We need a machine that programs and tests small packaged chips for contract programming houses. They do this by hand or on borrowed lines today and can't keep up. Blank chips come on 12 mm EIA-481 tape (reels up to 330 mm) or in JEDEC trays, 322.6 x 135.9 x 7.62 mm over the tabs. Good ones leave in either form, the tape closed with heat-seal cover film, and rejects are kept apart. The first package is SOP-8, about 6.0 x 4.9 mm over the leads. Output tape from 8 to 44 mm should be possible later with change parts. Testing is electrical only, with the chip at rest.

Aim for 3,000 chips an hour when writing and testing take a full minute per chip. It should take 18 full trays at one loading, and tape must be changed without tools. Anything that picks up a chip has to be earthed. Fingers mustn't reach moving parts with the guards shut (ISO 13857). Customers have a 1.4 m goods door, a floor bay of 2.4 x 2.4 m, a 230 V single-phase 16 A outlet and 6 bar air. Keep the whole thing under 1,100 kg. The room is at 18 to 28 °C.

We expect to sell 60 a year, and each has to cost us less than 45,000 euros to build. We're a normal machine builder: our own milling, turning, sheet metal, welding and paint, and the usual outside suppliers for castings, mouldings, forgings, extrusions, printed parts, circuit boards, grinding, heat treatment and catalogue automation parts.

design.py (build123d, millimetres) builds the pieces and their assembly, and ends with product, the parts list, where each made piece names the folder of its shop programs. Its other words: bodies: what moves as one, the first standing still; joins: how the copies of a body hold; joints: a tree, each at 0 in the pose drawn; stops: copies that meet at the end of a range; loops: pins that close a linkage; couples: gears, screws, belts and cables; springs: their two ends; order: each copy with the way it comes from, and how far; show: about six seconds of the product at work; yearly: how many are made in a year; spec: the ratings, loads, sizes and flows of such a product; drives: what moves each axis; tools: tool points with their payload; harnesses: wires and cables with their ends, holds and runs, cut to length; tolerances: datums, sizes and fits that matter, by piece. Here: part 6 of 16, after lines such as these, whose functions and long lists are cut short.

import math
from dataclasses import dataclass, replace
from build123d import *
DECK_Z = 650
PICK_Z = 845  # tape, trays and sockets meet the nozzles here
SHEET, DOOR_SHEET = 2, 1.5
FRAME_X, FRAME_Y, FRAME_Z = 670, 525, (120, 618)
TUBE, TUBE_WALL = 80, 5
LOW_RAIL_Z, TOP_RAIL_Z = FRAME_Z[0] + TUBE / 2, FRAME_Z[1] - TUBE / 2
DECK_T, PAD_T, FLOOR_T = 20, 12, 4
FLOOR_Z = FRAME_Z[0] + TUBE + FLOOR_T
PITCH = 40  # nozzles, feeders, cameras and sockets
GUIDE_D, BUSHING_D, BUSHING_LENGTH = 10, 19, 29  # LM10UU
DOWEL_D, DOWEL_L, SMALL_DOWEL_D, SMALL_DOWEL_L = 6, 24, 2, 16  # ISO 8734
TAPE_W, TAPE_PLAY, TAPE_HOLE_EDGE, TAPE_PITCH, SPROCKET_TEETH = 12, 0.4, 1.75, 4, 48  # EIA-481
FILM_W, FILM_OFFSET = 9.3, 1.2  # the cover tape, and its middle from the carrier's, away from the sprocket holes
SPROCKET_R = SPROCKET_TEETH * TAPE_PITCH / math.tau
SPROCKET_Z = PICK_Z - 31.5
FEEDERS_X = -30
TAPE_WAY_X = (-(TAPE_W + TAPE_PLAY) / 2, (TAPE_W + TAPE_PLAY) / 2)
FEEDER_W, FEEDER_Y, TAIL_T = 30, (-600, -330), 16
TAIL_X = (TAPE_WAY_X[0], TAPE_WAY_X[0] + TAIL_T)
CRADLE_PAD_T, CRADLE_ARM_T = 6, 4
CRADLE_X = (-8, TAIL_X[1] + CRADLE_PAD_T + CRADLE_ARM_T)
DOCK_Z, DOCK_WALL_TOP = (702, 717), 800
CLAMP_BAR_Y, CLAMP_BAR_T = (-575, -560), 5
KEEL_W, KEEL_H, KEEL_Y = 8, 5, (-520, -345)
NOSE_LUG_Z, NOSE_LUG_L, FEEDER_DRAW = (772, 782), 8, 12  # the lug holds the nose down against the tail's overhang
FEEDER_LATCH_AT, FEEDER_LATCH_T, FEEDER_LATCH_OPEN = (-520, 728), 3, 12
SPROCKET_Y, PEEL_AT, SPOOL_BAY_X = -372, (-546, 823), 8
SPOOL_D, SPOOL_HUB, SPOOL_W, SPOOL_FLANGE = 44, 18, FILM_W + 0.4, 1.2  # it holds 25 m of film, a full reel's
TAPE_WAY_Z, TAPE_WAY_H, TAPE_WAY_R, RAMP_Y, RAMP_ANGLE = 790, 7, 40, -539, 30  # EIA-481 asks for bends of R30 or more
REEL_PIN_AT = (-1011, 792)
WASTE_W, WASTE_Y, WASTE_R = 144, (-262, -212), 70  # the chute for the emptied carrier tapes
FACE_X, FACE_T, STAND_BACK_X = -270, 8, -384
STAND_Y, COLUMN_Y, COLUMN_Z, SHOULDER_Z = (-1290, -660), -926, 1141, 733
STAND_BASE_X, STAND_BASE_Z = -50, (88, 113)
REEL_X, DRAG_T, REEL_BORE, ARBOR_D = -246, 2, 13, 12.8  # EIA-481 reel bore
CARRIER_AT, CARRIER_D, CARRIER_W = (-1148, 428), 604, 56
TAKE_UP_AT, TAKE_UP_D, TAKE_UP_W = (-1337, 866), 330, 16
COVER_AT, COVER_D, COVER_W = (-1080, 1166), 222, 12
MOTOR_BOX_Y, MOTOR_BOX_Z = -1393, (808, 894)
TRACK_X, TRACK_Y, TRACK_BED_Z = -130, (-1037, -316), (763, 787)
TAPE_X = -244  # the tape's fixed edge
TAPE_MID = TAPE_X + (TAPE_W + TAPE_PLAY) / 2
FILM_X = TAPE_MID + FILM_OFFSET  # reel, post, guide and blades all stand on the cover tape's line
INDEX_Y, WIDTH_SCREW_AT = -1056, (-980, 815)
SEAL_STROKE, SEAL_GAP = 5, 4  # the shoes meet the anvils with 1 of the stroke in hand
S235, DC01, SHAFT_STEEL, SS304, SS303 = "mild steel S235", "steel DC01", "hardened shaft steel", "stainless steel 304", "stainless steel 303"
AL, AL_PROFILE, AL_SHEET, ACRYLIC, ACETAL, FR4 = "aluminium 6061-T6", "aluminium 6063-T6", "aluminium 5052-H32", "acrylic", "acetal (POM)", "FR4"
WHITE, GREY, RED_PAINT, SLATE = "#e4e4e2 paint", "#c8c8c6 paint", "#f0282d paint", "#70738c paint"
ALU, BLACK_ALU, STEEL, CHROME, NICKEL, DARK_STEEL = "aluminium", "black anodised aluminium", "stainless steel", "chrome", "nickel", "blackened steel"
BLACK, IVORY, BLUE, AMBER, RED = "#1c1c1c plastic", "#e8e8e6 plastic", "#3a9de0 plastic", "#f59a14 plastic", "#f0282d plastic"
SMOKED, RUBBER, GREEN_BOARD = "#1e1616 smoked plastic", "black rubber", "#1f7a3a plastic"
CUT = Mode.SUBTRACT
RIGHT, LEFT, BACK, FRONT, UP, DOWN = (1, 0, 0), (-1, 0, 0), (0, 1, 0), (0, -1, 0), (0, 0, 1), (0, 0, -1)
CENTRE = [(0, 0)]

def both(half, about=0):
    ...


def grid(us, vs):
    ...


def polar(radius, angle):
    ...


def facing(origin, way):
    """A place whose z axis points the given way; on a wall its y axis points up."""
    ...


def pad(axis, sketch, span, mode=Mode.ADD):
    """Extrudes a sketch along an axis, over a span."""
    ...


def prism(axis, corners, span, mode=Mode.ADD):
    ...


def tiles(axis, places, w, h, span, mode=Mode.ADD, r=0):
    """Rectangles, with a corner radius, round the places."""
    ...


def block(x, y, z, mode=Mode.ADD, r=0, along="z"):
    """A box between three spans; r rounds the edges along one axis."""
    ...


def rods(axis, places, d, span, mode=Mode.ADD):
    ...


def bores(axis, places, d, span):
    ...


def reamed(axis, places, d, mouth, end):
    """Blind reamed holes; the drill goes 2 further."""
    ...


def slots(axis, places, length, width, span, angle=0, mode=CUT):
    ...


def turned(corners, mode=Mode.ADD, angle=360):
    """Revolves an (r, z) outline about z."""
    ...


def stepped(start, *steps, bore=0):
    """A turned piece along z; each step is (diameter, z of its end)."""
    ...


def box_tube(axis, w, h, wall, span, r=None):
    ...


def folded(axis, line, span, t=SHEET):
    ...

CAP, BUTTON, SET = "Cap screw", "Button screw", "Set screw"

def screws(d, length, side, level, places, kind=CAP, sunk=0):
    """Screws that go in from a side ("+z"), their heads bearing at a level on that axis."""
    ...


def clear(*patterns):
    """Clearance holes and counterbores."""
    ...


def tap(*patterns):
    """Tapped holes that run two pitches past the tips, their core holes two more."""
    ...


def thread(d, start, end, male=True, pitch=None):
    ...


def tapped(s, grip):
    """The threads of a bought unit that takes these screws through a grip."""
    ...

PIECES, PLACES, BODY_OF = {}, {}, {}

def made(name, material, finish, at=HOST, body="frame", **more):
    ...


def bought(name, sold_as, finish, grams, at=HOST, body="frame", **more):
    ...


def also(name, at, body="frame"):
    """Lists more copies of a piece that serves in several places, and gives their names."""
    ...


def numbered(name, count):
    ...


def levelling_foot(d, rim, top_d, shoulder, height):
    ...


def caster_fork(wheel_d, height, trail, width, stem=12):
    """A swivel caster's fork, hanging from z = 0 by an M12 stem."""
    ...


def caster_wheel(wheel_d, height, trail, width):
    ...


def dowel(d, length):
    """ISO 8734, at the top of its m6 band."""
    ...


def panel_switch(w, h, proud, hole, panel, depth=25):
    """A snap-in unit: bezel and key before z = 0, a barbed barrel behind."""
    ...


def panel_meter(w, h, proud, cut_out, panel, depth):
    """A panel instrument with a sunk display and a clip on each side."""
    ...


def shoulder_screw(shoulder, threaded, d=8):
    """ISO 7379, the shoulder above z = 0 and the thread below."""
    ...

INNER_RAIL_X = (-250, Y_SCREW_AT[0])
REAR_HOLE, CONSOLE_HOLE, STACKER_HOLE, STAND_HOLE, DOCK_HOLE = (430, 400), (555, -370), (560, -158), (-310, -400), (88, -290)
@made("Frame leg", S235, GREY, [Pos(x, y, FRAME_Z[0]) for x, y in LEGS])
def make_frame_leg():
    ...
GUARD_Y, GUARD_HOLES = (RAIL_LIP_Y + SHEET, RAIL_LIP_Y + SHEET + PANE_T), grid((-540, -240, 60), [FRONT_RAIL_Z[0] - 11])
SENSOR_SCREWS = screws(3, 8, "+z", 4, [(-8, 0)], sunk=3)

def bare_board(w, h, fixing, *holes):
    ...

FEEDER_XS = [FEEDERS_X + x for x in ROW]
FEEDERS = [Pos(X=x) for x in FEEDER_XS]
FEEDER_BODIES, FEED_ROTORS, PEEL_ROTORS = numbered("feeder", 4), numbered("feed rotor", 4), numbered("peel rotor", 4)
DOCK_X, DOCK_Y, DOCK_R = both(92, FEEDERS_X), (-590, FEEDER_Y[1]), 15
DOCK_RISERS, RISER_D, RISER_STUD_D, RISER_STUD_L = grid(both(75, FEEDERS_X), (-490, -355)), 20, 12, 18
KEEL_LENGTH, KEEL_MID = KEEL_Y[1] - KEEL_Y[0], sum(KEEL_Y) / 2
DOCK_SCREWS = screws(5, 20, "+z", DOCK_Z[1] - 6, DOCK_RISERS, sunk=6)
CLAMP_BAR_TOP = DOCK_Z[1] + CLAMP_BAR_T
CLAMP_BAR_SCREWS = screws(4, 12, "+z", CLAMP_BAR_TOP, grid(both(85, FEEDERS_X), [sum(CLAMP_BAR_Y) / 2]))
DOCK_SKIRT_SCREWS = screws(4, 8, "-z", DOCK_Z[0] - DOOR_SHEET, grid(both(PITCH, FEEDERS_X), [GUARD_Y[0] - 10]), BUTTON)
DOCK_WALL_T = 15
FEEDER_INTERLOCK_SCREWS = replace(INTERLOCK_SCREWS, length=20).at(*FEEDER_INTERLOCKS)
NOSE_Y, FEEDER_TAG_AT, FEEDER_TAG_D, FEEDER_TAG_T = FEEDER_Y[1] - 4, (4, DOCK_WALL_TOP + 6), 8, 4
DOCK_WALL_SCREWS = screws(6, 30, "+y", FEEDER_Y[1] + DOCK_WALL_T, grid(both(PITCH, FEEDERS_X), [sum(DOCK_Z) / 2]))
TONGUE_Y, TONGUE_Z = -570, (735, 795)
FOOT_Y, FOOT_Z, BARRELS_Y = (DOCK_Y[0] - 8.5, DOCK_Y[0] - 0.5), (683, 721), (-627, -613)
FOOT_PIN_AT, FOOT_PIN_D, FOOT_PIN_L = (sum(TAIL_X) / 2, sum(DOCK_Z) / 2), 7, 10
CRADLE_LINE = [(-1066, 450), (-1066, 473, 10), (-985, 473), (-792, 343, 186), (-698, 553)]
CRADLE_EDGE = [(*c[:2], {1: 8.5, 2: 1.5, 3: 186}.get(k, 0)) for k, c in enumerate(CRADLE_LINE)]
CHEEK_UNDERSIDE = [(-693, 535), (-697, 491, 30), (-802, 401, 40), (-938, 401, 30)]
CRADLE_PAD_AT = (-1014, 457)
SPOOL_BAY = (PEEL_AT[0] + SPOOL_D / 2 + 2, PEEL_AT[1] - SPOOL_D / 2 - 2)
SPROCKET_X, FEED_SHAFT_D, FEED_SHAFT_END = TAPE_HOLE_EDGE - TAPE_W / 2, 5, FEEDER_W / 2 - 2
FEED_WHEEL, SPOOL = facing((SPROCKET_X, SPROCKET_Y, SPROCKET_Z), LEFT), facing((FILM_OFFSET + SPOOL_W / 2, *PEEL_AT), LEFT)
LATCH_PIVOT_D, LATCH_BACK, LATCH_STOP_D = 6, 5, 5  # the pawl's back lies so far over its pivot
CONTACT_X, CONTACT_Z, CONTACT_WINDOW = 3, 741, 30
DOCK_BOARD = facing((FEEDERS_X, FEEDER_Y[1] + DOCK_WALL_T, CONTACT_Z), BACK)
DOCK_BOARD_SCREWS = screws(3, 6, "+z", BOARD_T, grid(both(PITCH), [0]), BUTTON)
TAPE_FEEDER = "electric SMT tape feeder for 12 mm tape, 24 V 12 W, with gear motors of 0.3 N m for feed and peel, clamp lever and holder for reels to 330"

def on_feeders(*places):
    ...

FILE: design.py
@made("Dock riser", AL, ALU, [Pos(x, y, DECK_Z) for x, y in DOCK_RISERS], threads=[thread(RISER_STUD_D, -RISER_STUD_L, -3)])
def make_dock_riser():
    with BuildPart() as p:
        stepped(-RISER_STUD_L, (RISER_STUD_D, -3), (9.5, 0), (RISER_D, DOCK_Z[0] - DECK_Z))
        bores("x", [(0, 18)], 6, both(RISER_D / 2))  # for a tommy bar
        tap(DOCK_SCREWS.seen_from(PLACES["Dock riser"][0]))
    return p.part


@made("Feeder dock", AL, ALU)
def make_feeder_dock():
    """A shelf on four posts that reaches out over the sill. Each feeder's keel runs in a slot, and the pin of its foot enters the front edge."""
    (left, right), (front, back) = DOCK_X, DOCK_Y
    with BuildPart() as p:
        prism("z", [(left, back), (left, front, DOCK_R), (right, front, DOCK_R), (right, back)], DOCK_Z)
        slots("z", grid(FEEDER_XS, [KEEL_MID + (1 - FEEDER_DRAW) / 2]), KEEL_LENGTH + FEEDER_DRAW + 1, KEEL_W, (DOCK_Z[1] - KEEL_H - 1, DOCK_Z[1]), 90)
        pins = [(x + FOOT_PIN_AT[0], FOOT_PIN_AT[1]) for x in FEEDER_XS]
        reamed("y", pins, FOOT_PIN_D, front, front + FOOT_PIN_L + 1)
        with Locations(*[facing((x, front + FOOT_PIN_L + 4, z), BACK) for x, z in pins]):
            Cone(FOOT_PIN_D / 2 - 0.1, 0, 2, mode=CUT)  # the drill's point
        clear(DOCK_SCREWS)
        tap(DOCK_WALL_SCREWS, CLAMP_BAR_SCREWS, DOCK_SKIRT_SCREWS)
    return p.part


@made("Clamp bar", SS304, STEEL)
def make_clamp_bar():
    """The feeders' clamp levers hook behind it."""
    with BuildPart() as p:
        block(DOCK_X, CLAMP_BAR_Y, (DOCK_Z[1], CLAMP_BAR_TOP), r=3)
        clear(CLAMP_BAR_SCREWS)
    return p.part


@made("Dock skirt", DC01, "black paint")
def make_dock_skirt():  # it carries the feeder guard on under the shelf
    y = GUARD_Y[0] + 2
    with BuildPart() as p:
        folded("x", [(y, DECK_Z + 6), (y, DOCK_Z[0]), (y - 20, DOCK_Z[0])], DOCK_X, DOOR_SHEET)
        clear(DOCK_SKIRT_SCREWS)
    return p.part


@made("Dock wall", AL, ALU)
def make_dock_wall():
    thick = (FEEDER_Y[1], FEEDER_Y[1] + DOCK_WALL_T)
    with BuildPart() as p:
        block(DOCK_X, thick, (DOCK_Z[0], DOCK_WALL_TOP), r=3, along="y")
        tiles("y", [(FEEDERS_X, CONTACT_Z)], 164, 44, (thick[1] - 1.5, thick[1]), CUT, r=4)
        rods("y", grid(both(PITCH, FEEDERS_X), [CONTACT_Z]), 8, thick)  # the dock board stands on these
        tiles("y", [(x + CONTACT_X, CONTACT_Z) for x in FEEDER_XS], 14, CONTACT_WINDOW, thick, CUT, r=4)  # its spring contacts
        block(both(82, FEEDERS_X), thick, (NOSE_LUG_Z[0] - 4, NOSE_LUG_Z[1] + 0.1), CUT, r=3, along="y")  # takes the feeders' nose lugs
        clear(DOCK_WALL_SCREWS)
        tap(DOCK_BOARD_SCREWS.at(DOCK_BOARD), FEEDER_INTERLOCK_SCREWS)
    return p.part


@made("Dock board", FR4, GREEN_BOARD, DOCK_BOARD)
def make_dock_board():
    return bare_board(160, 40, DOCK_BOARD_SCREWS)


@bought("Feeder tag", "coded disc actuator 8 x 4 for a non-contact safety switch, range 5", RED, 1, on_feeders(facing((FEEDER_TAG_AT[0], NOSE_Y, FEEDER_TAG_AT[1]), FRONT)), FEEDER_BODIES)
def make_feeder_tag():
    """The feeders close their opening in the guard. A place that a job leaves empty takes the feeder maker's dummy, with a tag like this."""
    with BuildPart() as p:
        stepped(0, (FEEDER_TAG_D - 0.06, FEEDER_TAG_T))
    return p.part


WASTE_X, WASTE_TOP = both(WASTE_W / 2, FEEDERS_X), PICK_Z + 3
WASTE_SCREWS = screws(4, 8, "+z", DECK_Z + DOOR_SHEET, grid(both(55, FEEDERS_X), [WASTE_Y[1] + 18]), BUTTON)
WASTE_BIN, WASTE_BIN_AT = (270, 390, 180), (FEEDERS_X - 5, -238)
BIN_ROOF_Z = FLOOR_Z + WASTE_BIN[2] + 2
WASTE_DUCT, WASTE_DUCT_WALL, WASTE_DUCT_AT = (160, 80), 3, (FEEDERS_X, sum(WASTE_Y) / 2)
BIN_SENSOR, BIN_SENSOR_EYE = Pos(-130, -150, BIN_ROOF_Z + SHEET), 6
BIN_SENSOR_SCREW = replace(SENSOR_SCREWS, length=6, kind=BUTTON).at(BIN_SENSOR)


@made("Waste chute", SS304, STEEL)
def make_waste_chute():
    """It takes the emptied tapes at the feeders' noses and turns them down through the deck."""
    with BuildPart() as p:
        folded("x", [(FEEDER_Y[1] - 8, WASTE_TOP), (WASTE_Y[1], WASTE_TOP, WASTE_R), (WASTE_Y[1], DECK_Z), (WASTE_Y[1] + 28, DECK_Z)], WASTE_X, DOOR_SHEET)
        clear(WASTE_SCREWS)
    return p.part


@made("Waste apron", SS304, STEEL)
def make_waste_apron():  # it closes the chute's front and sides, and keeps the tapes off the dock board
    (left, right), (front, back), t = WASTE_X, WASTE_Y, DOOR_SHEET
    with BuildPart() as p:
        folded("x", [(front - 22, DECK_Z), (front, DECK_Z), (front, 790), (FEEDER_Y[1] + 2, 830)], (left + 2 * t, right - 2 * t), t)
        folded("z", [(left, back), (left, front - t), (right, front - t), (right, back)], (DECK_Z + 6, WASTE_TOP - WASTE_R), t)
    return p.part


@made("Waste duct", S235, GREY, Pos(*WASTE_DUCT_AT, BIN_ROOF_Z + SHEET))
def make_waste_duct():  # it shuts the tapes in from the deck to the bin
    with BuildPart() as p:
        box_tube("z", *WASTE_DUCT, WASTE_DUCT_WALL, (0, DECK_Z - DECK_T - 2 - BIN_ROOF_Z - SHEET))
    return p.part


@made("Bin roof", DC01, GREY)
def make_bin_roof():
    """It is welded to the frame. The bin slides in 2 under it, less than a tape is deep, so that none gets out among the electrics."""
    left, front, bend, top = INNER_RAIL_X[0] + TUBE / 2, TUBE - FRAME_Y, 2 * SHEET, TOP_RAIL_Z - 15
    right, back = [middle + side / 2 + 3 for middle, side in zip(WASTE_BIN_AT, WASTE_BIN)]
    with BuildPart() as p:
        folded("y", [(left, top), (left, BIN_ROOF_Z), (right, BIN_ROOF_Z)], (front + bend, back))
        folded("x", [(front, top), (front, BIN_ROOF_Z), (back, BIN_ROOF_Z)], (left + bend, right))
        tiles("z", [WASTE_DUCT_AT], *[side - 2 * WASTE_DUCT_WALL for side in WASTE_DUCT], both(3, BIN_ROOF_Z), CUT, r=1.5)
        bores("z", [tuple((BIN_SENSOR * Pos(X=BIN_SENSOR_EYE)).position)[:2]], 8, both(3, BIN_ROOF_Z))
        tap(BIN_SENSOR_SCREW)
    return p.part


BIN_FULL = also("Reflex sensor", BIN_SENSOR)  # it looks down beside the falling tapes, and stops the job when the bin is full


@bought("Waste bin", "conductive waste bin 16 L, 270 x 390 x 180", BLACK, 450, Pos(*WASTE_BIN_AT, FLOOR_Z))
def make_waste_bin():  # it takes the tape of three reels, and is drawn out at the front, under the docked feeders
    length, width, height = WASTE_BIN
    with BuildPart() as p:
        for wall, mode in ((0, Mode.ADD), (2, CUT)):
            for z, inset in ((wall, 25 + wall), (height, wall)):
                with BuildSketch(Plane.XY.offset(z)):
                    RectangleRounded(length - 2 * inset, width - 2 * inset, 45 - inset)
            loft(mode=mode)
    return p.part


@bought("Feeder latch", TAPE_FEEDER, CHROME, 55, on_feeders(Pos(FEEDER_W / 2 + 0.1, *FEEDER_LATCH_AT)), numbered("feeder latch", 4))
def make_feeder_latch():
    """The clamp lever: a pawl that rides over the clamp bar and drops behind it when the feeder is pushed home. A finger lifts its grip, under the handle."""
    edge, land, thick = CLAMP_BAR_Y[1] + 0.3 - FEEDER_LATCH_AT[0], CLAMP_BAR_TOP - FEEDER_LATCH_AT[1], (0, FEEDER_LATCH_T)
    pawl = [(-17, -8), (7, -8, 6), (7, LATCH_BACK, 5), (-35, LATCH_BACK, 4)]
    neck = [(-49, 22, 8), (-41, 36, 6), (-41, 58, 3), (-81, 58, 3), (-84, 53), (-106, 53), (-106, 42), (-84, 42), (-81, 35, 3), (-51, 35, 3), (-58, 22, 10), (-44, land + 3)]
    tooth = [(-44, land), (edge, land), (edge + 1.8, land - 4.5), (edge + 6, land - 4.5)]  # its face is square to the pivot, so a pull can't lift it
    with BuildPart() as p:
        prism("x", pawl + neck + tooth, thick)
        rods("z", grid([FEEDER_LATCH_T / 2], (-106, -97)), 7, (42, 53))  # grip
        slots("x", [(-61, 48)], 13, 6, thick)
        bores("x", CENTRE, LATCH_PIVOT_D, thick)
    return p.part


def on_ramp(z, above=0):
    """The place at a level on the tape's ramp, or on a line so far above it."""
    slope = math.radians(RAMP_ANGLE)
    return RAMP_Y + (z - TAPE_WAY_Z) / math.tan(slope) - above / math.sin(slope), z


@bought("Feeder body", TAPE_FEEDER, BLACK_ALU, 950, FEEDERS, FEEDER_BODIES)
def make_feeder_body():
    """The tape comes in from the tail, passes under the peel spool, and rises on a ramp into the track. Motors and controller lie inside."""
    half, (rear, nose), over, track, guide = FEEDER_W / 2, FEEDER_Y, PICK_Z + 5, -433, (PICK_Z, PICK_Z + 0.8)
    (low, high), tip, heel, crest = NOSE_LUG_Z, nose + NOSE_LUG_L, CLAMP_BAR_Y[1] + FEEDER_DRAW + 1, on_ramp(PICK_Z - 1)
    lug = [(nose, low, 3), (tip, low, 2), (tip, high - 2), (tip - 3, high), (NOSE_Y, high, 3)]
    latch_stop = Vector(FEEDER_LATCH_AT) + Vector(-20, LATCH_BACK + LATCH_STOP_D / 2).rotate(Axis.Z, -FEEDER_LATCH_OPEN)
    with BuildPart() as p:
        prism("x", [(nose, DOCK_Z[1]), *lug, (NOSE_Y, PICK_Z, 10), (-560, PICK_Z, 20), (rear, 806), (rear, CLAMP_BAR_TOP + 2), (heel, CLAMP_BAR_TOP + 2), (heel + 4, DOCK_Z[1])], both(half))
        slots("z", [(0, KEEL_MID)], KEEL_LENGTH - 0.1, KEEL_W - 0.1, (DOCK_Z[1] - KEEL_H, DOCK_Z[1]), 90, Mode.ADD)
        block(TAIL_X, (rear, TONGUE_Y), (DOCK_Z[1], PICK_Z), CUT)
        block(TAPE_WAY_X, FEEDER_Y, (PICK_Z - 1, PICK_Z), CUT)  # tape track, EIA-481
        block((SPROCKET_X + 1.5, TAPE_W / 2 - 0.8), FEEDER_Y, (PICK_Z - 5, PICK_Z), CUT)
        prism("x", [(rear, TAPE_WAY_Z), (RAMP_Y, TAPE_WAY_Z, TAPE_WAY_R), (*crest, TAPE_WAY_R), (track, crest[1]), (track, over), on_ramp(over, TAPE_WAY_H),
                    on_ramp(SPOOL_BAY[1] + 12, TAPE_WAY_H), (rear, SPOOL_BAY[1] + 12)], TAPE_WAY_X, CUT)
        block(TAPE_WAY_X, (rear, on_ramp(PICK_Z - 7)[0]), (PICK_Z - 7, over), CUT)  # the film runs back to the spool over the ramp's roof
        prism("x", [(rear, SPOOL_BAY[1]), (*SPOOL_BAY, 9), (SPOOL_BAY[0], over), (rear, over)], (-half, SPOOL_BAY_X), CUT)
        bores("x", [(SPROCKET_Y, SPROCKET_Z)], 68, (-half, SPROCKET_X + 1.5))
        bores("x", [(SPROCKET_Y, SPROCKET_Z), PEEL_AT], FEED_SHAFT_D + 0.1, (-half, FEED_SHAFT_END))
        block(both(half), (-446, nose - 14), guide, r=2)  # the top guide
        block(both(1.2, SPROCKET_X), both(12, SPROCKET_Y), guide, CUT)
        block((-3, 6), both(5, SPROCKET_Y - 28), guide, CUT)  # pick window
        block(both(4.9, FILM_OFFSET), both(1, SPROCKET_Y - 42), guide, CUT)  # the cover tape is peeled back here
        tiles("y", [(CONTACT_X, CONTACT_Z)], 6, 16, (nose - 0.1, nose), CUT)  # five contact pads
        with Locations(facing((half, *FEEDER_LATCH_AT), RIGHT)):
            add(shoulder_screw(FEEDER_LATCH_T + 0.2, 9, LATCH_PIVOT_D))
        rods("x", [(latch_stop.X, latch_stop.Y)], LATCH_STOP_D, (half, half + FEEDER_LATCH_T))
        bores("y", [FEEDER_TAG_AT], FEEDER_TAG_D, (NOSE_Y - FEEDER_TAG_T, NOSE_Y))  # the seat for a tag
    return p.part


@bought("Feeder tail", TAPE_FEEDER, ALU, 750, FEEDERS, FEEDER_BODIES)
def make_feeder_tail():
    """The ribbed frame with the handle, and the foot that is pinned to the dock's edge."""
    low, high = TONGUE_Z
    edge = [(-1046, 395, 10), (-1046, CRADLE_LINE[1][1]), *CRADLE_EDGE[2:], (-696, 560), (-696, 804, 62), (-800, 804, 3), (-800, PICK_Z, 3), (-598, PICK_Z - 3, 10), (-598, 809, 6), (-612, high), (TONGUE_Y, high), (TONGUE_Y, low),
            (FOOT_Y[1], low), (FOOT_Y[1], FOOT_Z[0], 2), (FOOT_Y[0], FOOT_Z[0], 2), (FOOT_Y[0], FOOT_Z[1], 2), (-627, FOOT_Z[1]),
            (-630, 717), (-629, 673), (-658, 661), (-662, 537), (-690, 495), (-800, 405), (-920, 393)]
    pockets = [[(-690, z0), (-667, z0), (-667, z1), (-690, z1)] for z0, z1 in ((545, 578), (583, 648), (653, 669))]
    pockets += [[(-690, z0), (-640, z0), (-640, z1), (-690, z1)] for z0, z1 in ((678, 704), (709, 738))] + [[(-690, 743), (-648, 743), (-648, 775), (-674, 775)]]
    pockets += [[(-967, 401), (-935, 401), (-935, 418), (-967, 418)]]
    with BuildSketch() as toe:  # three pockets round a half-round rib on a stem
        with Locations((-1006, 444)):
            Rectangle(68, 86)
            Circle(26, mode=CUT)
            Rectangle(4, 86, mode=CUT)
            Circle(22)
            Rectangle(68, 43, align=(Align.CENTER, Align.MIN), mode=CUT)
        fillet(toe.vertices(), 3)
    with BuildPart() as p:
        prism("x", edge, TAIL_X)
        for pocket in pockets:
            prism("x", [(*c, 3) for c in pocket], (sum(TAIL_X) / 2, TAIL_X[1]), CUT)
        pad("x", toe.sketch, (sum(TAIL_X) / 2, TAIL_X[1]), CUT)
        tiles("x", [(y, 822) for y in (-684, -652, -620)], 27, 20, TAIL_X, CUT, r=4)  # the handle
        prism("x", [(-770, 810, 2), (-728, 810, 2), (-749, 828, 2)], TAIL_X, CUT)
        bores("x", [(-718, 834)], 7, TAIL_X)
        roof = TAPE_WAY_Z + TAPE_WAY_H
        prism("x", [(TONGUE_Y, TAPE_WAY_Z), (TONGUE_Y, roof), (-740, roof), (-720, 756), (-680, TAPE_WAY_Z, TAPE_WAY_R)], TAPE_WAY_X, CUT)  # the tape's way from the reel, under the handle
        with Locations(facing((FOOT_PIN_AT[0], FOOT_Y[1] - 2, FOOT_PIN_AT[1]), BACK)):
            add(dowel(FOOT_PIN_D - 0.1, FOOT_PIN_L + 2))
        rods("z", grid([TAIL_X[1] + 3], BARRELS_Y), 10, (FOOT_Z[1] + 2, FOOT_Z[1] + 24))  # the barrels of the clamp's springs
        rods("z", grid([TAIL_X[1] + 3], BARRELS_Y), 5, (FOOT_Z[1] + 24, FOOT_Z[1] + 28))
    return p.part


@bought("Cradle arm", TAPE_FEEDER, STEEL, 850, FEEDERS, FEEDER_BODIES)
def make_cradle_arm():
    """The reel holder: a trough for small reels, and a cranked arm with a pin for large ones."""
    (near, far), (y, z) = CRADLE_X, REEL_PIN_AT
    arm = [(-1030, CRADLE_LINE[1][1]), (-952, 621), (-928, 642), (-906, 642), (-888, 617), (-981, 470)]
    with BuildPart() as p:
        prism("x", CRADLE_EDGE[:2] + arm + CRADLE_EDGE[3:] + CHEEK_UNDERSIDE, (far - CRADLE_ARM_T, far))
        folded("x", CRADLE_LINE, (near, far - CRADLE_ARM_T), DOOR_SHEET)
        prism("x", CRADLE_EDGE + CHEEK_UNDERSIDE, (near, near + DOOR_SHEET))
        tiles("x", [CRADLE_PAD_AT], 52, 30, (TAIL_X[1], TAIL_X[1] + CRADLE_PAD_T), r=3)
        prism("x", [(-958, 619, 1), (-888, 619, 1), (y + 3, z + 13, 3), (y - 14, z + 4, 3), (-936, 640, 3)], (far, far + CRADLE_ARM_T))
        rods("x", grid((-928, -908), [630]), 6, (far - CRADLE_ARM_T - 1, far + CRADLE_ARM_T + 1))  # rivets
        rods("x", [REEL_PIN_AT], 10, (far - 24, far))
        rods("x", [REEL_PIN_AT], ARBOR_D, (far - 27, far - 24))
    return p.part


@bought("Feeder keypad", TAPE_FEEDER, "#6f8fb5 plastic", 2, on_feeders(facing((sum(TAIL_X) / 2, -800, 824), FRONT)), FEEDER_BODIES)
def make_feeder_keypad():
    with BuildPart() as p:
        tiles("z", CENTRE, TAIL_T, 33, (0, 1), r=1)
        rods("z", grid([0], (-10, 0, 10)), 7, (1, 1.8))
    return p.part


HUB_SET_SCREW_AT = [(0, 4.5)]
HUB_SET_SCREW = screws(3, 5, "+y", 7, HUB_SET_SCREW_AT, SET)  # on the flat of a 5 mm shaft
INDEX_MOTOR = facing((FACE_X - FACE_T, INDEX_Y, SPROCKET_Z), RIGHT)


def sprocket_wheel():
    """Teeth for the holes of EIA-481, and a hub."""
    with BuildSketch(Plane.XY.offset(-0.5)) as s:
        Circle(SPROCKET_R - 0.15)
        with PolarLocations(SPROCKET_R + 0.3, SPROCKET_TEETH):
            Trapezoid(1.4, 1.6, 75, rotation=-90)
    extrude(s.sketch, amount=1)
    rods("z", CENTRE, 20, (0, 8))


@made("Sprocket", SS303, STEEL, facing((TAPE_X + TAPE_PLAY / 2 + TAPE_HOLE_EDGE, INDEX_Y, SPROCKET_Z), LEFT), "index rotor")
def make_sprocket():
    with BuildPart() as p:
        sprocket_wheel()
        bores("z", CENTRE, 5, (-1, 8))
        bores("y", HUB_SET_SCREW_AT, 3, (0, 11))
    return p.part


@bought("Feeder sprocket", TAPE_FEEDER, STEEL, 40, on_feeders(FEED_WHEEL), FEED_ROTORS)
def make_feeder_sprocket():
    with BuildPart() as p:
        sprocket_wheel()
        rods("z", CENTRE, FEED_SHAFT_D, (SPROCKET_X - FEED_SHAFT_END, 0))
    return p.part


@bought("Peel spool", TAPE_FEEDER, BLACK, 15, on_feeders(SPOOL), PEEL_ROTORS)
def make_peel_spool():
    """It stands in the cover tape's line and winds it up; the motor's current limit keeps the pull at 2 to 5 N, and peeling takes 1.3 N at most."""
    with BuildPart() as p:
        stepped(SPOOL.position.X - FEED_SHAFT_END, (FEED_SHAFT_D, -SPOOL_FLANGE), (SPOOL_D, 0), (SPOOL_HUB, SPOOL_W), (SPOOL_D, SPOOL_W + 2), (24, SPOOL_W + 10))
    return p.part


# ================================================================ taping stand
FACE_BACK = FACE_X - FACE_T
STAND_FEET = grid((-338, -66), (-1270, -700))
STAND_PADS = [Pos(x, y, STAND_BASE_Z[0]) * Rot(Z=turn) for x in (-346, -88) for y, turn in ((STAND_FEET[0][1], 0), (STAND_FEET[1][1], 180))]
STAND_PAD_T, STAND_CASTER_Y = 10, 112
STAND_CASTER = (52, 73, 16, 22)  # wheel, height, trail, width
STAND_CASTERS = [pad_at * Pos(0, STAND_CASTER_Y, -STAND_PAD_T) * Rot(Z=turn) for pad_at, turn in zip(STAND_PADS, (90, -90, 90, -90))]
BAR, HOUSING_SEAM_Z = 16, COLUMN_Z - 40
BAR_IN = SHEET + BAR / 2
STAND_BARS = [(STAND_Y[0] + BAR_IN, 220), (STAND_Y[1] - BAR_IN, STAND_BASE_Z[1] + BAR / 2), (STAND_Y[1] - BAR_IN, SHOULDER_Z - BAR_IN),
              (COLUMN_Y - BAR_IN, COLUMN_Z - BAR_IN), (STAND_Y[0] + BAR_IN, COLUMN_Z - BAR_IN), (STAND_Y[0] + BAR_IN, 780)]
FACE_SCREWS = screws(5, 20, "+x", FACE_X, STAND_BARS, BUTTON)
BACK_COVER_SCREWS = screws(5, 12, "-x", STAND_BACK_X - DOOR_SHEET, STAND_BARS, BUTTON)
STAND_SWITCH_AT = (-328, 1073)
STAND_INLET, SEALER_WAY, SCREEN_WAY = (STAND_HOLE[0], 680), (-320, 880), (-336, -1243)  # cables to the host, the sealer and the screen
TOUCH_PANEL_AT, TOUCH_CUT_OUT = (-1211, 1074), (120, 92)
CONTROLLERS_AT, CONTROLLER_CUT_OUT = grid((-1119, -1066), [955]), (45, 45)  # 1/16 DIN
STAND_BUTTONS_AT = grid((-1120, -1095, -1070), [899])
TABLE_ARM_Z = (SHOULDER_Z + 1, TRACK_BED_Z[0])
TABLE_ARM_SCREWS = screws(8, 30, "-x", FACE_BACK, grid((-1010, -690), [sum(TABLE_ARM_Z) / 2]))
TRACK_BED_SCREWS = screws(6, 30, "+z", TRACK_BED_Z[1] - 7, grid([-170], (-1010, -680)), sunk=7)
RETURN_R, RETURN_RIM, RETURN_W, RETURN_BORE, IDLER_AXLE_L = 40, 3, 18, 8, 30
RETURN_AT = (TRACK_Y[1] + RETURN_R + RETURN_RIM + 2, PICK_Z - 0.5 - RETURN_R)
RETURN_ARM_X, RETURN_ARM_Z = (TAPE_MID - RETURN_W / 2 - 12, TAPE_MID - RETURN_W / 2), TRACK_BED_Z[0] - 12
RETURN_WHEEL = facing((TAPE_MID, *RETURN_AT), RIGHT)
RETURN_SCREWS = screws(4, 16, "-z", RETURN_ARM_Z + 4.5, grid([sum(RETURN_ARM_X) / 2], both(9, TRACK_Y[1] - 18)), sunk=4.5)
GUSSET_SCREWS = screws(5, 20, "-x", FACE_BACK, grid((-1010, -950), [690]))
TRACK_PILLARS, PILLAR_STUD_D, PILLAR_STUD_L = grid([-172], (-480, -335)), 12, 18
TRACK_DOCK_SCREWS = screws(8, 30, "+z", TRACK_BED_Z[1] - 9, TRACK_PILLARS, sunk=9)
RAIL_Y, RAIL_W, RAIL_TOP = (TRACK_Y[0] + 17, TRACK_Y[1] - 3), 14, PICK_Z + 1
FIXED_RAIL_X, MOVING_RAIL_X = TAPE_X - RAIL_W / 2, TAPE_X + TAPE_W + TAPE_PLAY
MOVING_RAIL_BACK = MOVING_RAIL_X + RAIL_W
RAIL_FLARE, RAIL_RAMP = (3, 24), (3.5, 10)  # the lead-in at the rails' mouth: depth and length
RAIL_CLAMPS, RAIL_CLAMP_T, RAIL_LOCK_X = [Pos(Y=y) for y in (-845, -375)], 3, -168  # by the sealer and by the place point
RAIL_CLAMP_SCREWS = screws(4, 10, "+x", MOVING_RAIL_BACK + RAIL_CLAMP_T, grid(both(9), [802]), BUTTON)
THUMB_D, THUMB_L = 5, 20
RAIL_LOCKS = screws(THUMB_D, THUMB_L, "+z", TRACK_BED_Z[1] + RAIL_CLAMP_T, [(RAIL_LOCK_X, 0)]).at(*RAIL_CLAMPS)
SHUTTER_Y, SHUTTER_W = GUARD_Y[0] - 2.5, 54
SHUTTERS = [Pos(TRACK_X - SHUTTER_W / 2, SHUTTER_Y, TRACK_BED_Z[1]), Pos(MOVING_RAIL_BACK, SHUTTER_Y - 2 * DOOR_SHEET, RAIL_TOP - SHUTTER_W / 2) * Rot(Y=90)]
SHUTTER_SCREWS = screws(4, 8, "+z", DOOR_SHEET, grid(both(15), [-20]), BUTTON)
FIXED_RAIL_SCREWS = screws(5, 20, "-z", TRACK_BED_Z[0] + 16, grid([FIXED_RAIL_X], (-950, -560, -370)), sunk=16)
WIDTH_BARS, WIDTH_BAR_SEAT = grid((-895, -420), [812]), GUIDE_D - 0.03
CHEEK_X, BAR_POST_TOP = (-152, -140), 826
CHEEK_SCREWS = screws(5, 20, "-z", TRACK_BED_Z[0] + 16, grid([sum(CHEEK_X) / 2], (-1005, -930, *both(12, WIDTH_BARS[1][0]))), sunk=16)
CHEEK_Y, CHEEK_TOP, LEVER_AT = (-1019, -872), 849, (-1030, 856)
BRIDGE_FOOT_Y, BRIDGE_Z = (-789, -775), (797, 818)  # the cheek runs on over the rail clamp's way
BRIDGE_SCREW = screws(5, 40, "+z", BRIDGE_Z[1], [(sum(CHEEK_X) / 2, sum(BRIDGE_FOOT_Y) / 2)])
SCREW_HOUSING_X, SCREW_HOUSING_Y, SCREW_HOUSING_H = (CHEEK_X[1], CHEEK_X[1] + 12), (-1014, -882), 32
SCREW_HOUSING_SCREWS = screws(4, 20, "+x", SCREW_HOUSING_X[1], grid((-1004, -918), WIDTH_SCREW_AT[1:]))
HANDLE_X, HANDLE_Y, HANDLE_Z = (CHEEK_X[0] - 10.1, CHEEK_X[0] - 0.1), (-1040, -1014), (800, 912)
LEVER_PIN_D, LEVER_PIN_R, LEVER_STOP_D, LEVER_JOURNAL = 4, 28, 10, 6  # the pin's play in a hole of the face plate is the lever's lift
PINCH_SPRING = {"wire": 0.8, "outer": 6, "active_coils": 16, "free_length": 23, "fitted_length": 27}  # holds the roller with 8 N just over the tape, which then can't leave the teeth
SPRING_POST_D, SPRING_POST_NECK, HOOK_NECK = 5, 17, 2.8
PINCH_SPRING_X = FACE_BACK + SPRING_POST_NECK
LEVER_PIN_AT = (LEVER_AT[0], LEVER_AT[1] + LEVER_PIN_R)
SPRING_POST_AT = (LEVER_PIN_AT[0] - PINCH_SPRING["fitted_length"] - (LEVER_PIN_D + SPRING_POST_D) / 2, LEVER_PIN_AT[1])
# One sealing head stands by the fixed rail and one rides on the moving rail, so each seam has its own cylinder at every tape width
SEALER_Y, SEALER_X, SEALER_Z, SEAL_CYLINDER_W, SEAL_CYLINDER_L = -915, TAPE_X - RAIL_W, 912, 18, 36
SEAL_AXIS = FILM_X - SEALER_X - SEAL_CYLINDER_W / 2  # from the cover tape's line
SEALERS, SEALER_BODIES, RAIL_BODIES = [facing((x, SEALER_Y, SEALER_Z), DOWN) for x in both(SEAL_AXIS, FILM_X)], ["inner sealer", "outer sealer"], ["frame", "track rail"]
RAIL_POST_X = (2 * FILM_X - SEALER_X, 2 * FILM_X - SEALER_X + 10)
SEALER_POSTS = [Pos(Y=y) for y in (SEALER_Y, -734)]
TRACK_POST_X, PRESSER_AT, PRESSER_D, COVER_PIN_AT = (SEALER_X - 10, SEALER_X), (-46, RAIL_TOP + 5), 12.2, (-41, 878)
GUIDE_ARM_Y = PRESSER_AT[0] - 11
TRACK_POST_SCREWS = screws(5, 20, "-z", TRACK_BED_Z[0] + 16, grid([SEALER_X - 5], both(12)), sunk=16)
POST_HEAD_SCREWS = screws(4, 12, "-x", SEALER_X - 5.5, grid(both(12), [900]), sunk=4.5)
RAIL_POST_SCREWS = screws(4, 16, "+x", RAIL_POST_X[1] - 4.5, grid(both(31, SEALER_Y), [831]), sunk=4.5)
RAIL_POST_HEAD_SCREWS = POST_HEAD_SCREWS.at(Pos(2 * FILM_X, SEALER_Y) * Rot(Z=180))
ANVIL_L, ANVIL_Z, ANVIL_WALL = 60, 838, (FILM_X - MOVING_RAIL_BACK, TAPE_X - FILM_X)
ANVILS = [Pos(FILM_X, SEALER_Y) * Rot(Z=turn) for turn in (0, 180)]
ANVIL_SCREWS = screws(3, 12, "+z", RAIL_TOP - 3.5, grid([sum(ANVIL_WALL) / 2], both(21)), sunk=3.5)
SHOE_TOP, SHOE_L, INSULATOR_T, SEAL_PLATE = PICK_Z + SEAL_GAP + 18, 52, 5, (17, 52)
SHOE_PINS, SHOE_PIN_SEAT = grid([0], both(13)), 6
INSULATORS = [Pos(x, SEALER_Y, SHOE_TOP) for x in both(SEAL_AXIS, FILM_X)]
SHOE_SCREWS = screws(3, 16, "+z", INSULATOR_T + 5, grid([0], both(22)))
SEAL_REGULATOR, SEAL_HOSE_WAY = facing((FACE_BACK, -860, 762), LEFT), (FACE_BACK - 18, 768)
SEAL_REGULATOR_SCREWS = screws(4, 10, "+z", 3, grid(both(23), [-10]), BUTTON)
HEAT_GUARD_Y, HEAT_GUARD_Z, HEAT_GUARD_TABS = both(41, SEALER_Y), 886, (-925, -885)
HEAT_GUARD_SCREWS = screws(4, 8, "+x", CHEEK_X[1] + DOOR_SHEET, grid(HEAT_GUARD_TABS, [CHEEK_TOP - 7]), BUTTON)
WING_SCREWS_AT = grid([FIXED_RAIL_X], (-635, -597, -540))
CHUTE_X, CHUTE_Y, CHUTE_PAD_Y, CHUTE_LIP = (TAPE_X - 4, MOVING_RAIL_X), (-1160, RAIL_Y[0] - 1), (-1136, -1094), 3
CHUTE_SCREWS = screws(5, 16, "-x", FACE_BACK, grid(both(11, sum(CHUTE_PAD_Y) / 2), [812]))
CHUTE_CHEEK_SCREWS = screws(3, 6, "+x", CHUTE_X[1] + SHEET, [(-1151, 815), (-1066, 796), (-1053, 796)], BUTTON)
STEM_D, STEM_L = 8, 55
CHUTE_STEM = screws(5, 8, "+x", CHUTE_X[1] + SHEET, [(-1068, 828)])
KEEPER_X, KEEPER_Y, KEEPER_SHOE_Y = (SEALER_X, MOVING_RAIL_X), (-841, -826), (-868, -800)
KEEPER_SCREWS = screws(4, 35, "+x", KEEPER_X[1], grid([sum(KEEPER_Y) / 2], (886, 903)))
ARBOR_SCREW = screws(10, 20, "-z", -FACE_T, CENTRE)
CARRIER, COVER_TAPE, TAKE_UP = [facing((FACE_X, *at), RIGHT) for at in (CARRIER_AT, COVER_AT, TAKE_UP_AT)]
REEL_SEAT, COVER_SEAT = REEL_X - FACE_X, FILM_X - COVER_W / 2 - FACE_X
DRIVE_PIN_Z, REEL_SLOT = REEL_SEAT + TAKE_UP_W / 2, (2.3, 21)  # the pin stands in one of the hub's three drive slots, EIA-481
NEMA_17_SCREWS = screws(3, 8, "+z", FACE_T - 3.5, grid(both(15.5), both(15.5)), sunk=3.5)
TAKE_UP_MOTOR, TAKE_UP_SHAFT_D = TAKE_UP * Pos(Z=-FACE_T), 8
EAR_AT, EAR_R = (-903, 1203), 49
# Two like tensioners, for the cover tape and the empty carrier tape: each tape passes under a sprung dancer and over the roller on its pivot
TENSIONERS = [facing((FACE_X, -893, 1192), RIGHT), facing((FACE_X, -815, 658), RIGHT) * Rot(Z=30)]
DANCERS, ROLLER_BODIES = ["film dancer", "carrier dancer"], ["film roller", "carrier roller", "dancer roller"]
TENSIONER_T, DANCER_T, END_PLAY = 10, 8, 0.2
DANCER_Z = (TENSIONER_T + END_PLAY, TENSIONER_T + END_PLAY + DANCER_T)
DANCER_PIN_AT, DANCER_BORE, DANCER_SWING, DANCER_STOP_R, DANCER_STOP_D = (-47, -20), 10, 12, 48, 16
DANCER_STOP_AT = polar(DANCER_STOP_R, 180 - DANCER_SWING / 2)
DANCER_SPRING = {"wire": 0.5, "outer": 5, "active_coils": 28, "free_length": 22, "fitted_length": 27}  # 1.2 to 3.7 N, for a pull of 1.5 to 3.5 N in the tape
DANCER_ANCHOR_AT, DANCER_SPRING_WAY = Vector(-54, 28), Vector(polar(1, 25))
DANCER_HOOK_AT = DANCER_ANCHOR_AT + DANCER_SPRING_WAY * (DANCER_SPRING["fitted_length"] + SPRING_POST_D)
TENSIONER_SCREWS = screws(4, 12, "+z", TENSIONER_T - 4.5, [(-26, -3), (4, 25)], sunk=4.5)

ROLLER_D, ROLLER_L, ROLLER_FLANGE, GUIDE_COLLAR, PIN_SHOULDER = 12, 82, (24, 5.5), (26, 12), 2
ROLLER_AXES = [*[place * Pos(Z=DANCER_Z[1] + END_PLAY) for place in TENSIONERS], TENSIONERS[1] * Pos(*DANCER_PIN_AT, DANCER_Z[1])]
GUIDE_ROLLERS, AXLE_END = [place * Pos(Z=PIN_SHOULDER + END_PLAY / 2) for place in ROLLER_AXES], PIN_SHOULDER + ROLLER_L + END_PLAY
AXLE_SCREW = screws(5, 12, "+z", AXLE_END, CENTRE, BUTTON)
COLLAR_SET_SCREW = screws(4, 5, "+y", ROLLER_D / 2 + 5, [(0, GUIDE_COLLAR[1] / 2)], SET)
FACE_SLOT_AT, FACE_SLOT = (-1082, 864), (42, 3)
KEEPER_PIN_AT, GUIDE_PIN_SEAT = (-806, 624), 8  # the fixed pin keeps a slack loop of carrier tape on the dancer's roller
# The cover tape's guide and presser are changed for each tape width; set screws hold them
COVER_GUIDE_SCREWS = [screws(4, 5, "-y", y - GUIDE_PIN_SEAT / 2 - 5, [(sum(TRACK_POST_X) / 2, z)], SET) for y, z in (PRESSER_AT, COVER_PIN_AT)]
SCREEN_X, SCREEN_Y, SCREEN_Z = (-355, -318), (-1281, -1091), (1241, 1368)
SCREEN_MID = sum(SCREEN_Y) / 2
STAND_SCREEN_SCREWS = screws(4, 8, "-x", SCREEN_X[0] - SHEET, grid(both(37.5, SCREEN_MID), [1300]), BUTTON)


@made("Stand base", S235, WHITE)
def make_stand_base():
    front, back = STAND_Y
    with BuildPart() as p:
        prism("z", [(STAND_BACK_X, front + SHEET), (FACE_BACK, front + SHEET), (FACE_BACK, front), (STAND_BASE_X - 8, front), (STAND_BASE_X, front + 8), (STAND_BASE_X, back + 2), (STAND_BASE_X - 8, back + 10), (STAND_BACK_X, back + 10)], STAND_BASE_Z)
        bores("z", STAND_FEET, 16, STAND_BASE_Z)
    return p.part


@made("Caster pad", S235, WHITE, STAND_PADS)
def make_caster_pad():
    thick = (-STAND_PAD_T, 0)
    with BuildPart() as p:
        block(both(37), (-18, STAND_CASTER_Y + 32), thick, r=5)
        slots("z", CENTRE, 62, 18, thick)
        bores("z", [(0, STAND_CASTER_Y)], 12, thick)
    return p.part


@bought("Stand foot", "levelling foot M16 with locking patch, base 62", STEEL, 620, [Pos(x, y) for x, y in STAND_FEET], threads=[thread(16, 42, 135)])
def make_stand_foot():
    return levelling_foot(62, 23, 44, 29, 135)


@bought("Small caster fork", "swivel caster 52, stem M12, 80 kg", STEEL, 170, STAND_CASTERS, threads=[thread(12, 0, STAND_PAD_T - 1)])
def make_small_caster_fork():
    return caster_fork(*STAND_CASTER, STAND_PAD_T - 1)


@bought("Small caster wheel", "swivel caster 52, stem M12, 80 kg", BLACK, 60, STAND_CASTERS)
def make_small_caster_wheel():
    return caster_wheel(*STAND_CASTER)


@made("Stand housing", DC01, WHITE)
def make_stand_housing():
    front = STAND_Y[0]
    with BuildPart() as p:
        folded("x", [(COLUMN_Y, HOUSING_SEAM_Z), (COLUMN_Y, COLUMN_Z), (front, COLUMN_Z), (front, STAND_BASE_Z[0] - 5)], (STAND_BACK_X, FACE_BACK))
        bores("y", [STAND_SWITCH_AT], 20, both(3, front))
        slots("y", [(-330, TAKE_UP_AT[1] + 6)], 70, 30, both(3, front))  # to the take-up motor
        slots("z", [SCREEN_WAY], 44, 14, both(3, COLUMN_Z), 90)
    return p.part


@made("Stand shoulder", DC01, WHITE)
def make_stand_shoulder():
    back = STAND_Y[1]
    with BuildPart() as p:
        folded("x", [(back, STAND_BASE_Z[1]), (back, SHOULDER_Z), (COLUMN_Y, SHOULDER_Z), (COLUMN_Y, HOUSING_SEAM_Z)], (STAND_BACK_X, FACE_BACK))
        bores("y", [STAND_INLET], 30, both(3, back))
        slots("y", [SEALER_WAY], 54, 16, both(3, COLUMN_Y), 90)
        bores("y", [SEAL_HOSE_WAY], 14, both(3, COLUMN_Y))
        tie_slots("Stand shoulder")
    return p.part

@made("Corner bar", S235, WHITE, [Pos(0, y, z) for y, z in STAND_BARS])
def make_corner_bar():
    with BuildPart() as p:
        tiles("x", CENTRE, BAR, BAR, (STAND_BACK_X, FACE_BACK), r=SHEET)
        tap(FACE_SCREWS.seen_from(PLACES["Corner bar"][0]), BACK_COVER_SCREWS.seen_from(PLACES["Corner bar"][0]))
    return p.part


@made("Motor box", DC01, GREY)
def make_motor_box():
    with BuildPart() as p:
        folded("x", [(STAND_Y[0], MOTOR_BOX_Z[1]), (MOTOR_BOX_Y, MOTOR_BOX_Z[1]), (MOTOR_BOX_Y, MOTOR_BOX_Z[0]), (STAND_Y[0] - 28, MOTOR_BOX_Z[0])], (STAND_BACK_X, FACE_BACK))  # air gets in below
        slots("y", grid((-344, -334, -324), [850]), 50, 4, both(3, MOTOR_BOX_Y), 90)
        bores("z", [(-305, -1335)], 9, both(3, MOTOR_BOX_Z[1]))
    return p.part


@bought("Tension knob", "snap-in potentiometer 10k with knob", STEEL, 14, Pos(-305, -1335, MOTOR_BOX_Z[1]))
def make_tension_knob():
    with BuildPart() as p:
        turned([(0, 18), (6, 18), (7, 3), (10, 3), (10, 0), (4.4, 0), (4.4, -SHEET), (4.9, -SHEET), (4.4, -5), (0, -5)])
    return p.part


def stand_outline(shoulder, ear=()):
    front, back = STAND_Y
    box = [(front, MOTOR_BOX_Z[1]), (MOTOR_BOX_Y, MOTOR_BOX_Z[1], 4), (MOTOR_BOX_Y, MOTOR_BOX_Z[0], 4), (front, MOTOR_BOX_Z[0])]
    return [(front, STAND_BASE_Z[1]), (back, STAND_BASE_Z[1]), (back, shoulder, 4), (COLUMN_Y, shoulder, 4), *(ear or [(COLUMN_Y, COLUMN_Z, 4)]), (front, COLUMN_Z, 4), *box]


@made("Face plate", AL, ALU)
def make_face_plate():
    thick = (FACE_BACK, FACE_X)
    ear = [(COLUMN_Y, 1046, 20), *[(EAR_AT[0] + u, EAR_AT[1] + v) for u, v in (polar(EAR_R - 0.1, -26), polar(EAR_R - 0.1, 150))], (-996, COLUMN_Z, 10)]
    with BuildPart() as p:
        prism("x", stand_outline(TRACK_BED_Z[0], ear), thick)
        rods("x", [EAR_AT], 2 * EAR_R, thick)
        slots("x", [(COVER_AT[0], COVER_AT[1] - 20)], 100, 60, thick, 90, Mode.ADD)  # lug of the cover tape's arbor
        rods("x", grid([COLUMN_Y - 2], (966, 1036)), 16, thick)
        slots("x", [FACE_SLOT_AT], *FACE_SLOT, thick, 90)
        tiles("x", [TOUCH_PANEL_AT], *TOUCH_CUT_OUT, thick, CUT, r=2.5)
        tiles("x", CONTROLLERS_AT, *CONTROLLER_CUT_OUT, thick, CUT, r=2.5)
        bores("x", STAND_BUTTONS_AT, 16, thick)
        bores("x", [TAKE_UP_AT, (INDEX_Y, SPROCKET_Z)], 22.1, thick)
        bores("x", [KEEPER_PIN_AT], GUIDE_PIN_SEAT, thick)
        bores("x", [tuple((place * Pos(*DANCER_STOP_AT)).position)[1:] for place in TENSIONERS], DOWEL_D + 0.5, thick)  # the stop pins end here
        bores("x", [SPRING_POST_AT], SPRING_POST_D, thick)
        bores("x", [(LEVER_PIN_AT[0] + (LEVER_STOP_D - LEVER_PIN_D) / 2, LEVER_PIN_AT[1])], LEVER_STOP_D, thick)
        clear(FACE_SCREWS, TABLE_ARM_SCREWS, GUSSET_SCREWS, CHUTE_SCREWS, ARBOR_SCREW.at(CARRIER, COVER_TAPE), NEMA_17_SCREWS.at(TAKE_UP_MOTOR, INDEX_MOTOR))
        tap(replace(STEPPER_DRIVE_SCREWS, length=12).at(STEPPER_DRIVES[2]), SEAL_REGULATOR_SCREWS.at(SEAL_REGULATOR), replace(TENSIONER_SCREWS, length=16).at(*TENSIONERS))
    return p.part


@made("Stand back cover", DC01, WHITE)
def make_stand_back_cover():
    thick = (STAND_BACK_X - DOOR_SHEET, STAND_BACK_X)
    with BuildPart() as p:
        prism("x", stand_outline(SHOULDER_Z), thick)
        slots("x", grid((-1170, -1050), (*range(220, 300, 16), *range(980, 1060, 16))), 90, 5, thick)
        clear(BACK_COVER_SCREWS)
    return p.part


@bought("Stand switch", "snap-in rocker switch, 250 V 10 A", BLACK, 12, facing((STAND_SWITCH_AT[0], STAND_Y[0], STAND_SWITCH_AT[1]), FRONT))
def make_stand_switch():
    return panel_switch(24, 32, 7, 20, SHEET)


@bought("Stand button", "snap-in push button 16 mm for thick panels, 24 V", BLACK, 12, [facing((FACE_X, *at), RIGHT) for at in STAND_BUTTONS_AT])
def make_stand_button():
    return panel_switch(19, 19, 8, 16, FACE_T)


@bought("Touch panel", "4.3 inch touch panel with controller, 24 V 6 W", BLACK, 300, facing((FACE_X, *TOUCH_PANEL_AT), RIGHT))
def make_touch_panel():
    return panel_meter(132, 101, 5, TOUCH_CUT_OUT, FACE_T, 35)


@bought("Heat controller", "temperature controller 48 x 48, 24 V, type K", BLACK, 130, [facing((FACE_X, *at), RIGHT) for at in CONTROLLERS_AT])
def make_heat_controller():
    return panel_meter(48, 48, 6, CONTROLLER_CUT_OUT, FACE_T, 70)


@made("Screen bracket", SS304, STEEL)
def make_screen_bracket():
    back = SCREEN_X[0] - SHEET
    with BuildPart() as p:
        folded("y", [(back, 1330), (back, COLUMN_Z), (back + 45, COLUMN_Z)], SCREEN_Y)
        slots("x", [(SCREEN_MID, 1171)], 152, 30, both(3, back))
        slots("z", [SCREEN_WAY], 44, 14, both(3, COLUMN_Z), 90)
        clear(STAND_SCREEN_SCREWS)
    return p.part


SMALL_MONITOR = "7 inch inspection monitor with camera supply, 12 V 8 W"
SMALL_GLASS = ((SCREEN_X[1] - 2, SCREEN_X[1]), both(79, SCREEN_MID), both(48.5, sum(SCREEN_Z) / 2))


@bought("Inspection monitor", SMALL_MONITOR, IVORY, 520, threads=tapped(STAND_SCREEN_SCREWS, SHEET))
def make_inspection_monitor():
    with BuildPart() as p:
        block(SCREEN_X, SCREEN_Y, SCREEN_Z, r=4, along="x")
        block(*SMALL_GLASS, CUT)
        rods("z", grid([-338], (-1254, -1233, -1212, -1167, -1119)), 17, (SCREEN_Z[0] - 35, SCREEN_Z[0]))  # video and power sockets
        tap(STAND_SCREEN_SCREWS)
    return p.part


@bought("Inspection screen", SMALL_MONITOR, "#3a3a3a plastic", 80)
def make_inspection_screen():
    with BuildPart() as p:
        block(*SMALL_GLASS)
    return p.part


def arbor(flange, tip, seat=REEL_SEAT):
    """A reel arbor on the face plate, for the 13 mm bore of EIA-481."""
    turned([(0, 0), (flange / 2, 0), (flange / 2, seat), (ARBOR_D / 2, seat), (ARBOR_D / 2, tip - FACE_X - 2), (ARBOR_D / 2 - 2, tip - FACE_X), (0, tip - FACE_X)])


@made("Carrier arbor", SS303, CHROME, CARRIER)
def make_carrier_arbor():
    with BuildPart() as p:
        arbor(40, -25)
        tap(ARBOR_SCREW)
    return p.part


@made("Cover arbor", SS303, CHROME, COVER_TAPE)
def make_cover_arbor():
    with BuildPart() as p:
        arbor(32, -167, COVER_SEAT)
        tap(ARBOR_SCREW)
    return p.part


ARBOR_SET_SCREW_AT = [(0, 10)]
ARBOR_SET_SCREW = screws(4, 5, "+y", TAKE_UP_SHAFT_D / 2 - 0.5 + 5, ARBOR_SET_SCREW_AT, SET)


@made("Take-up arbor", SS303, CHROME, TAKE_UP, "take-up")
def make_take_up_arbor():
    with BuildPart() as p:
        arbor(32, -155)
        bores("z", CENTRE, 34, (0, 2))
        reamed("z", CENTRE, TAKE_UP_SHAFT_D, 0, 20)
        bores("y", ARBOR_SET_SCREW_AT, 4, (0, 17))
        bores("y", [(0, DRIVE_PIN_Z)], SMALL_DOWEL_D, both(ARBOR_D))
    return p.part


@bought("Small dowel pin", "hardened dowel pin 2 m6 x 16, ISO 8734", STEEL, 0.4, TAKE_UP * facing((0, 0.2 - ARBOR_D / 2, DRIVE_PIN_Z), BACK), "take-up")
def make_small_dowel_pin():  # the first drives the take-up reel
    return dowel(SMALL_DOWEL_D, SMALL_DOWEL_L)


def sector_windows(inner, outer, middles, half_angle, width, spoke=0):
    with BuildSketch(mode=Mode.PRIVATE) as s:
        for angle in middles:
            Polygon((0, 0), polar(2 * outer, angle - half_angle), polar(2 * outer, angle + half_angle), align=None)
        Circle(outer, mode=Mode.INTERSECT)
        Circle(inner, mode=CUT)
        if spoke:
            Rectangle(3 * outer, spoke, rotation=middles[0], mode=CUT)
    pad("z", s.sketch, (0, width), CUT)
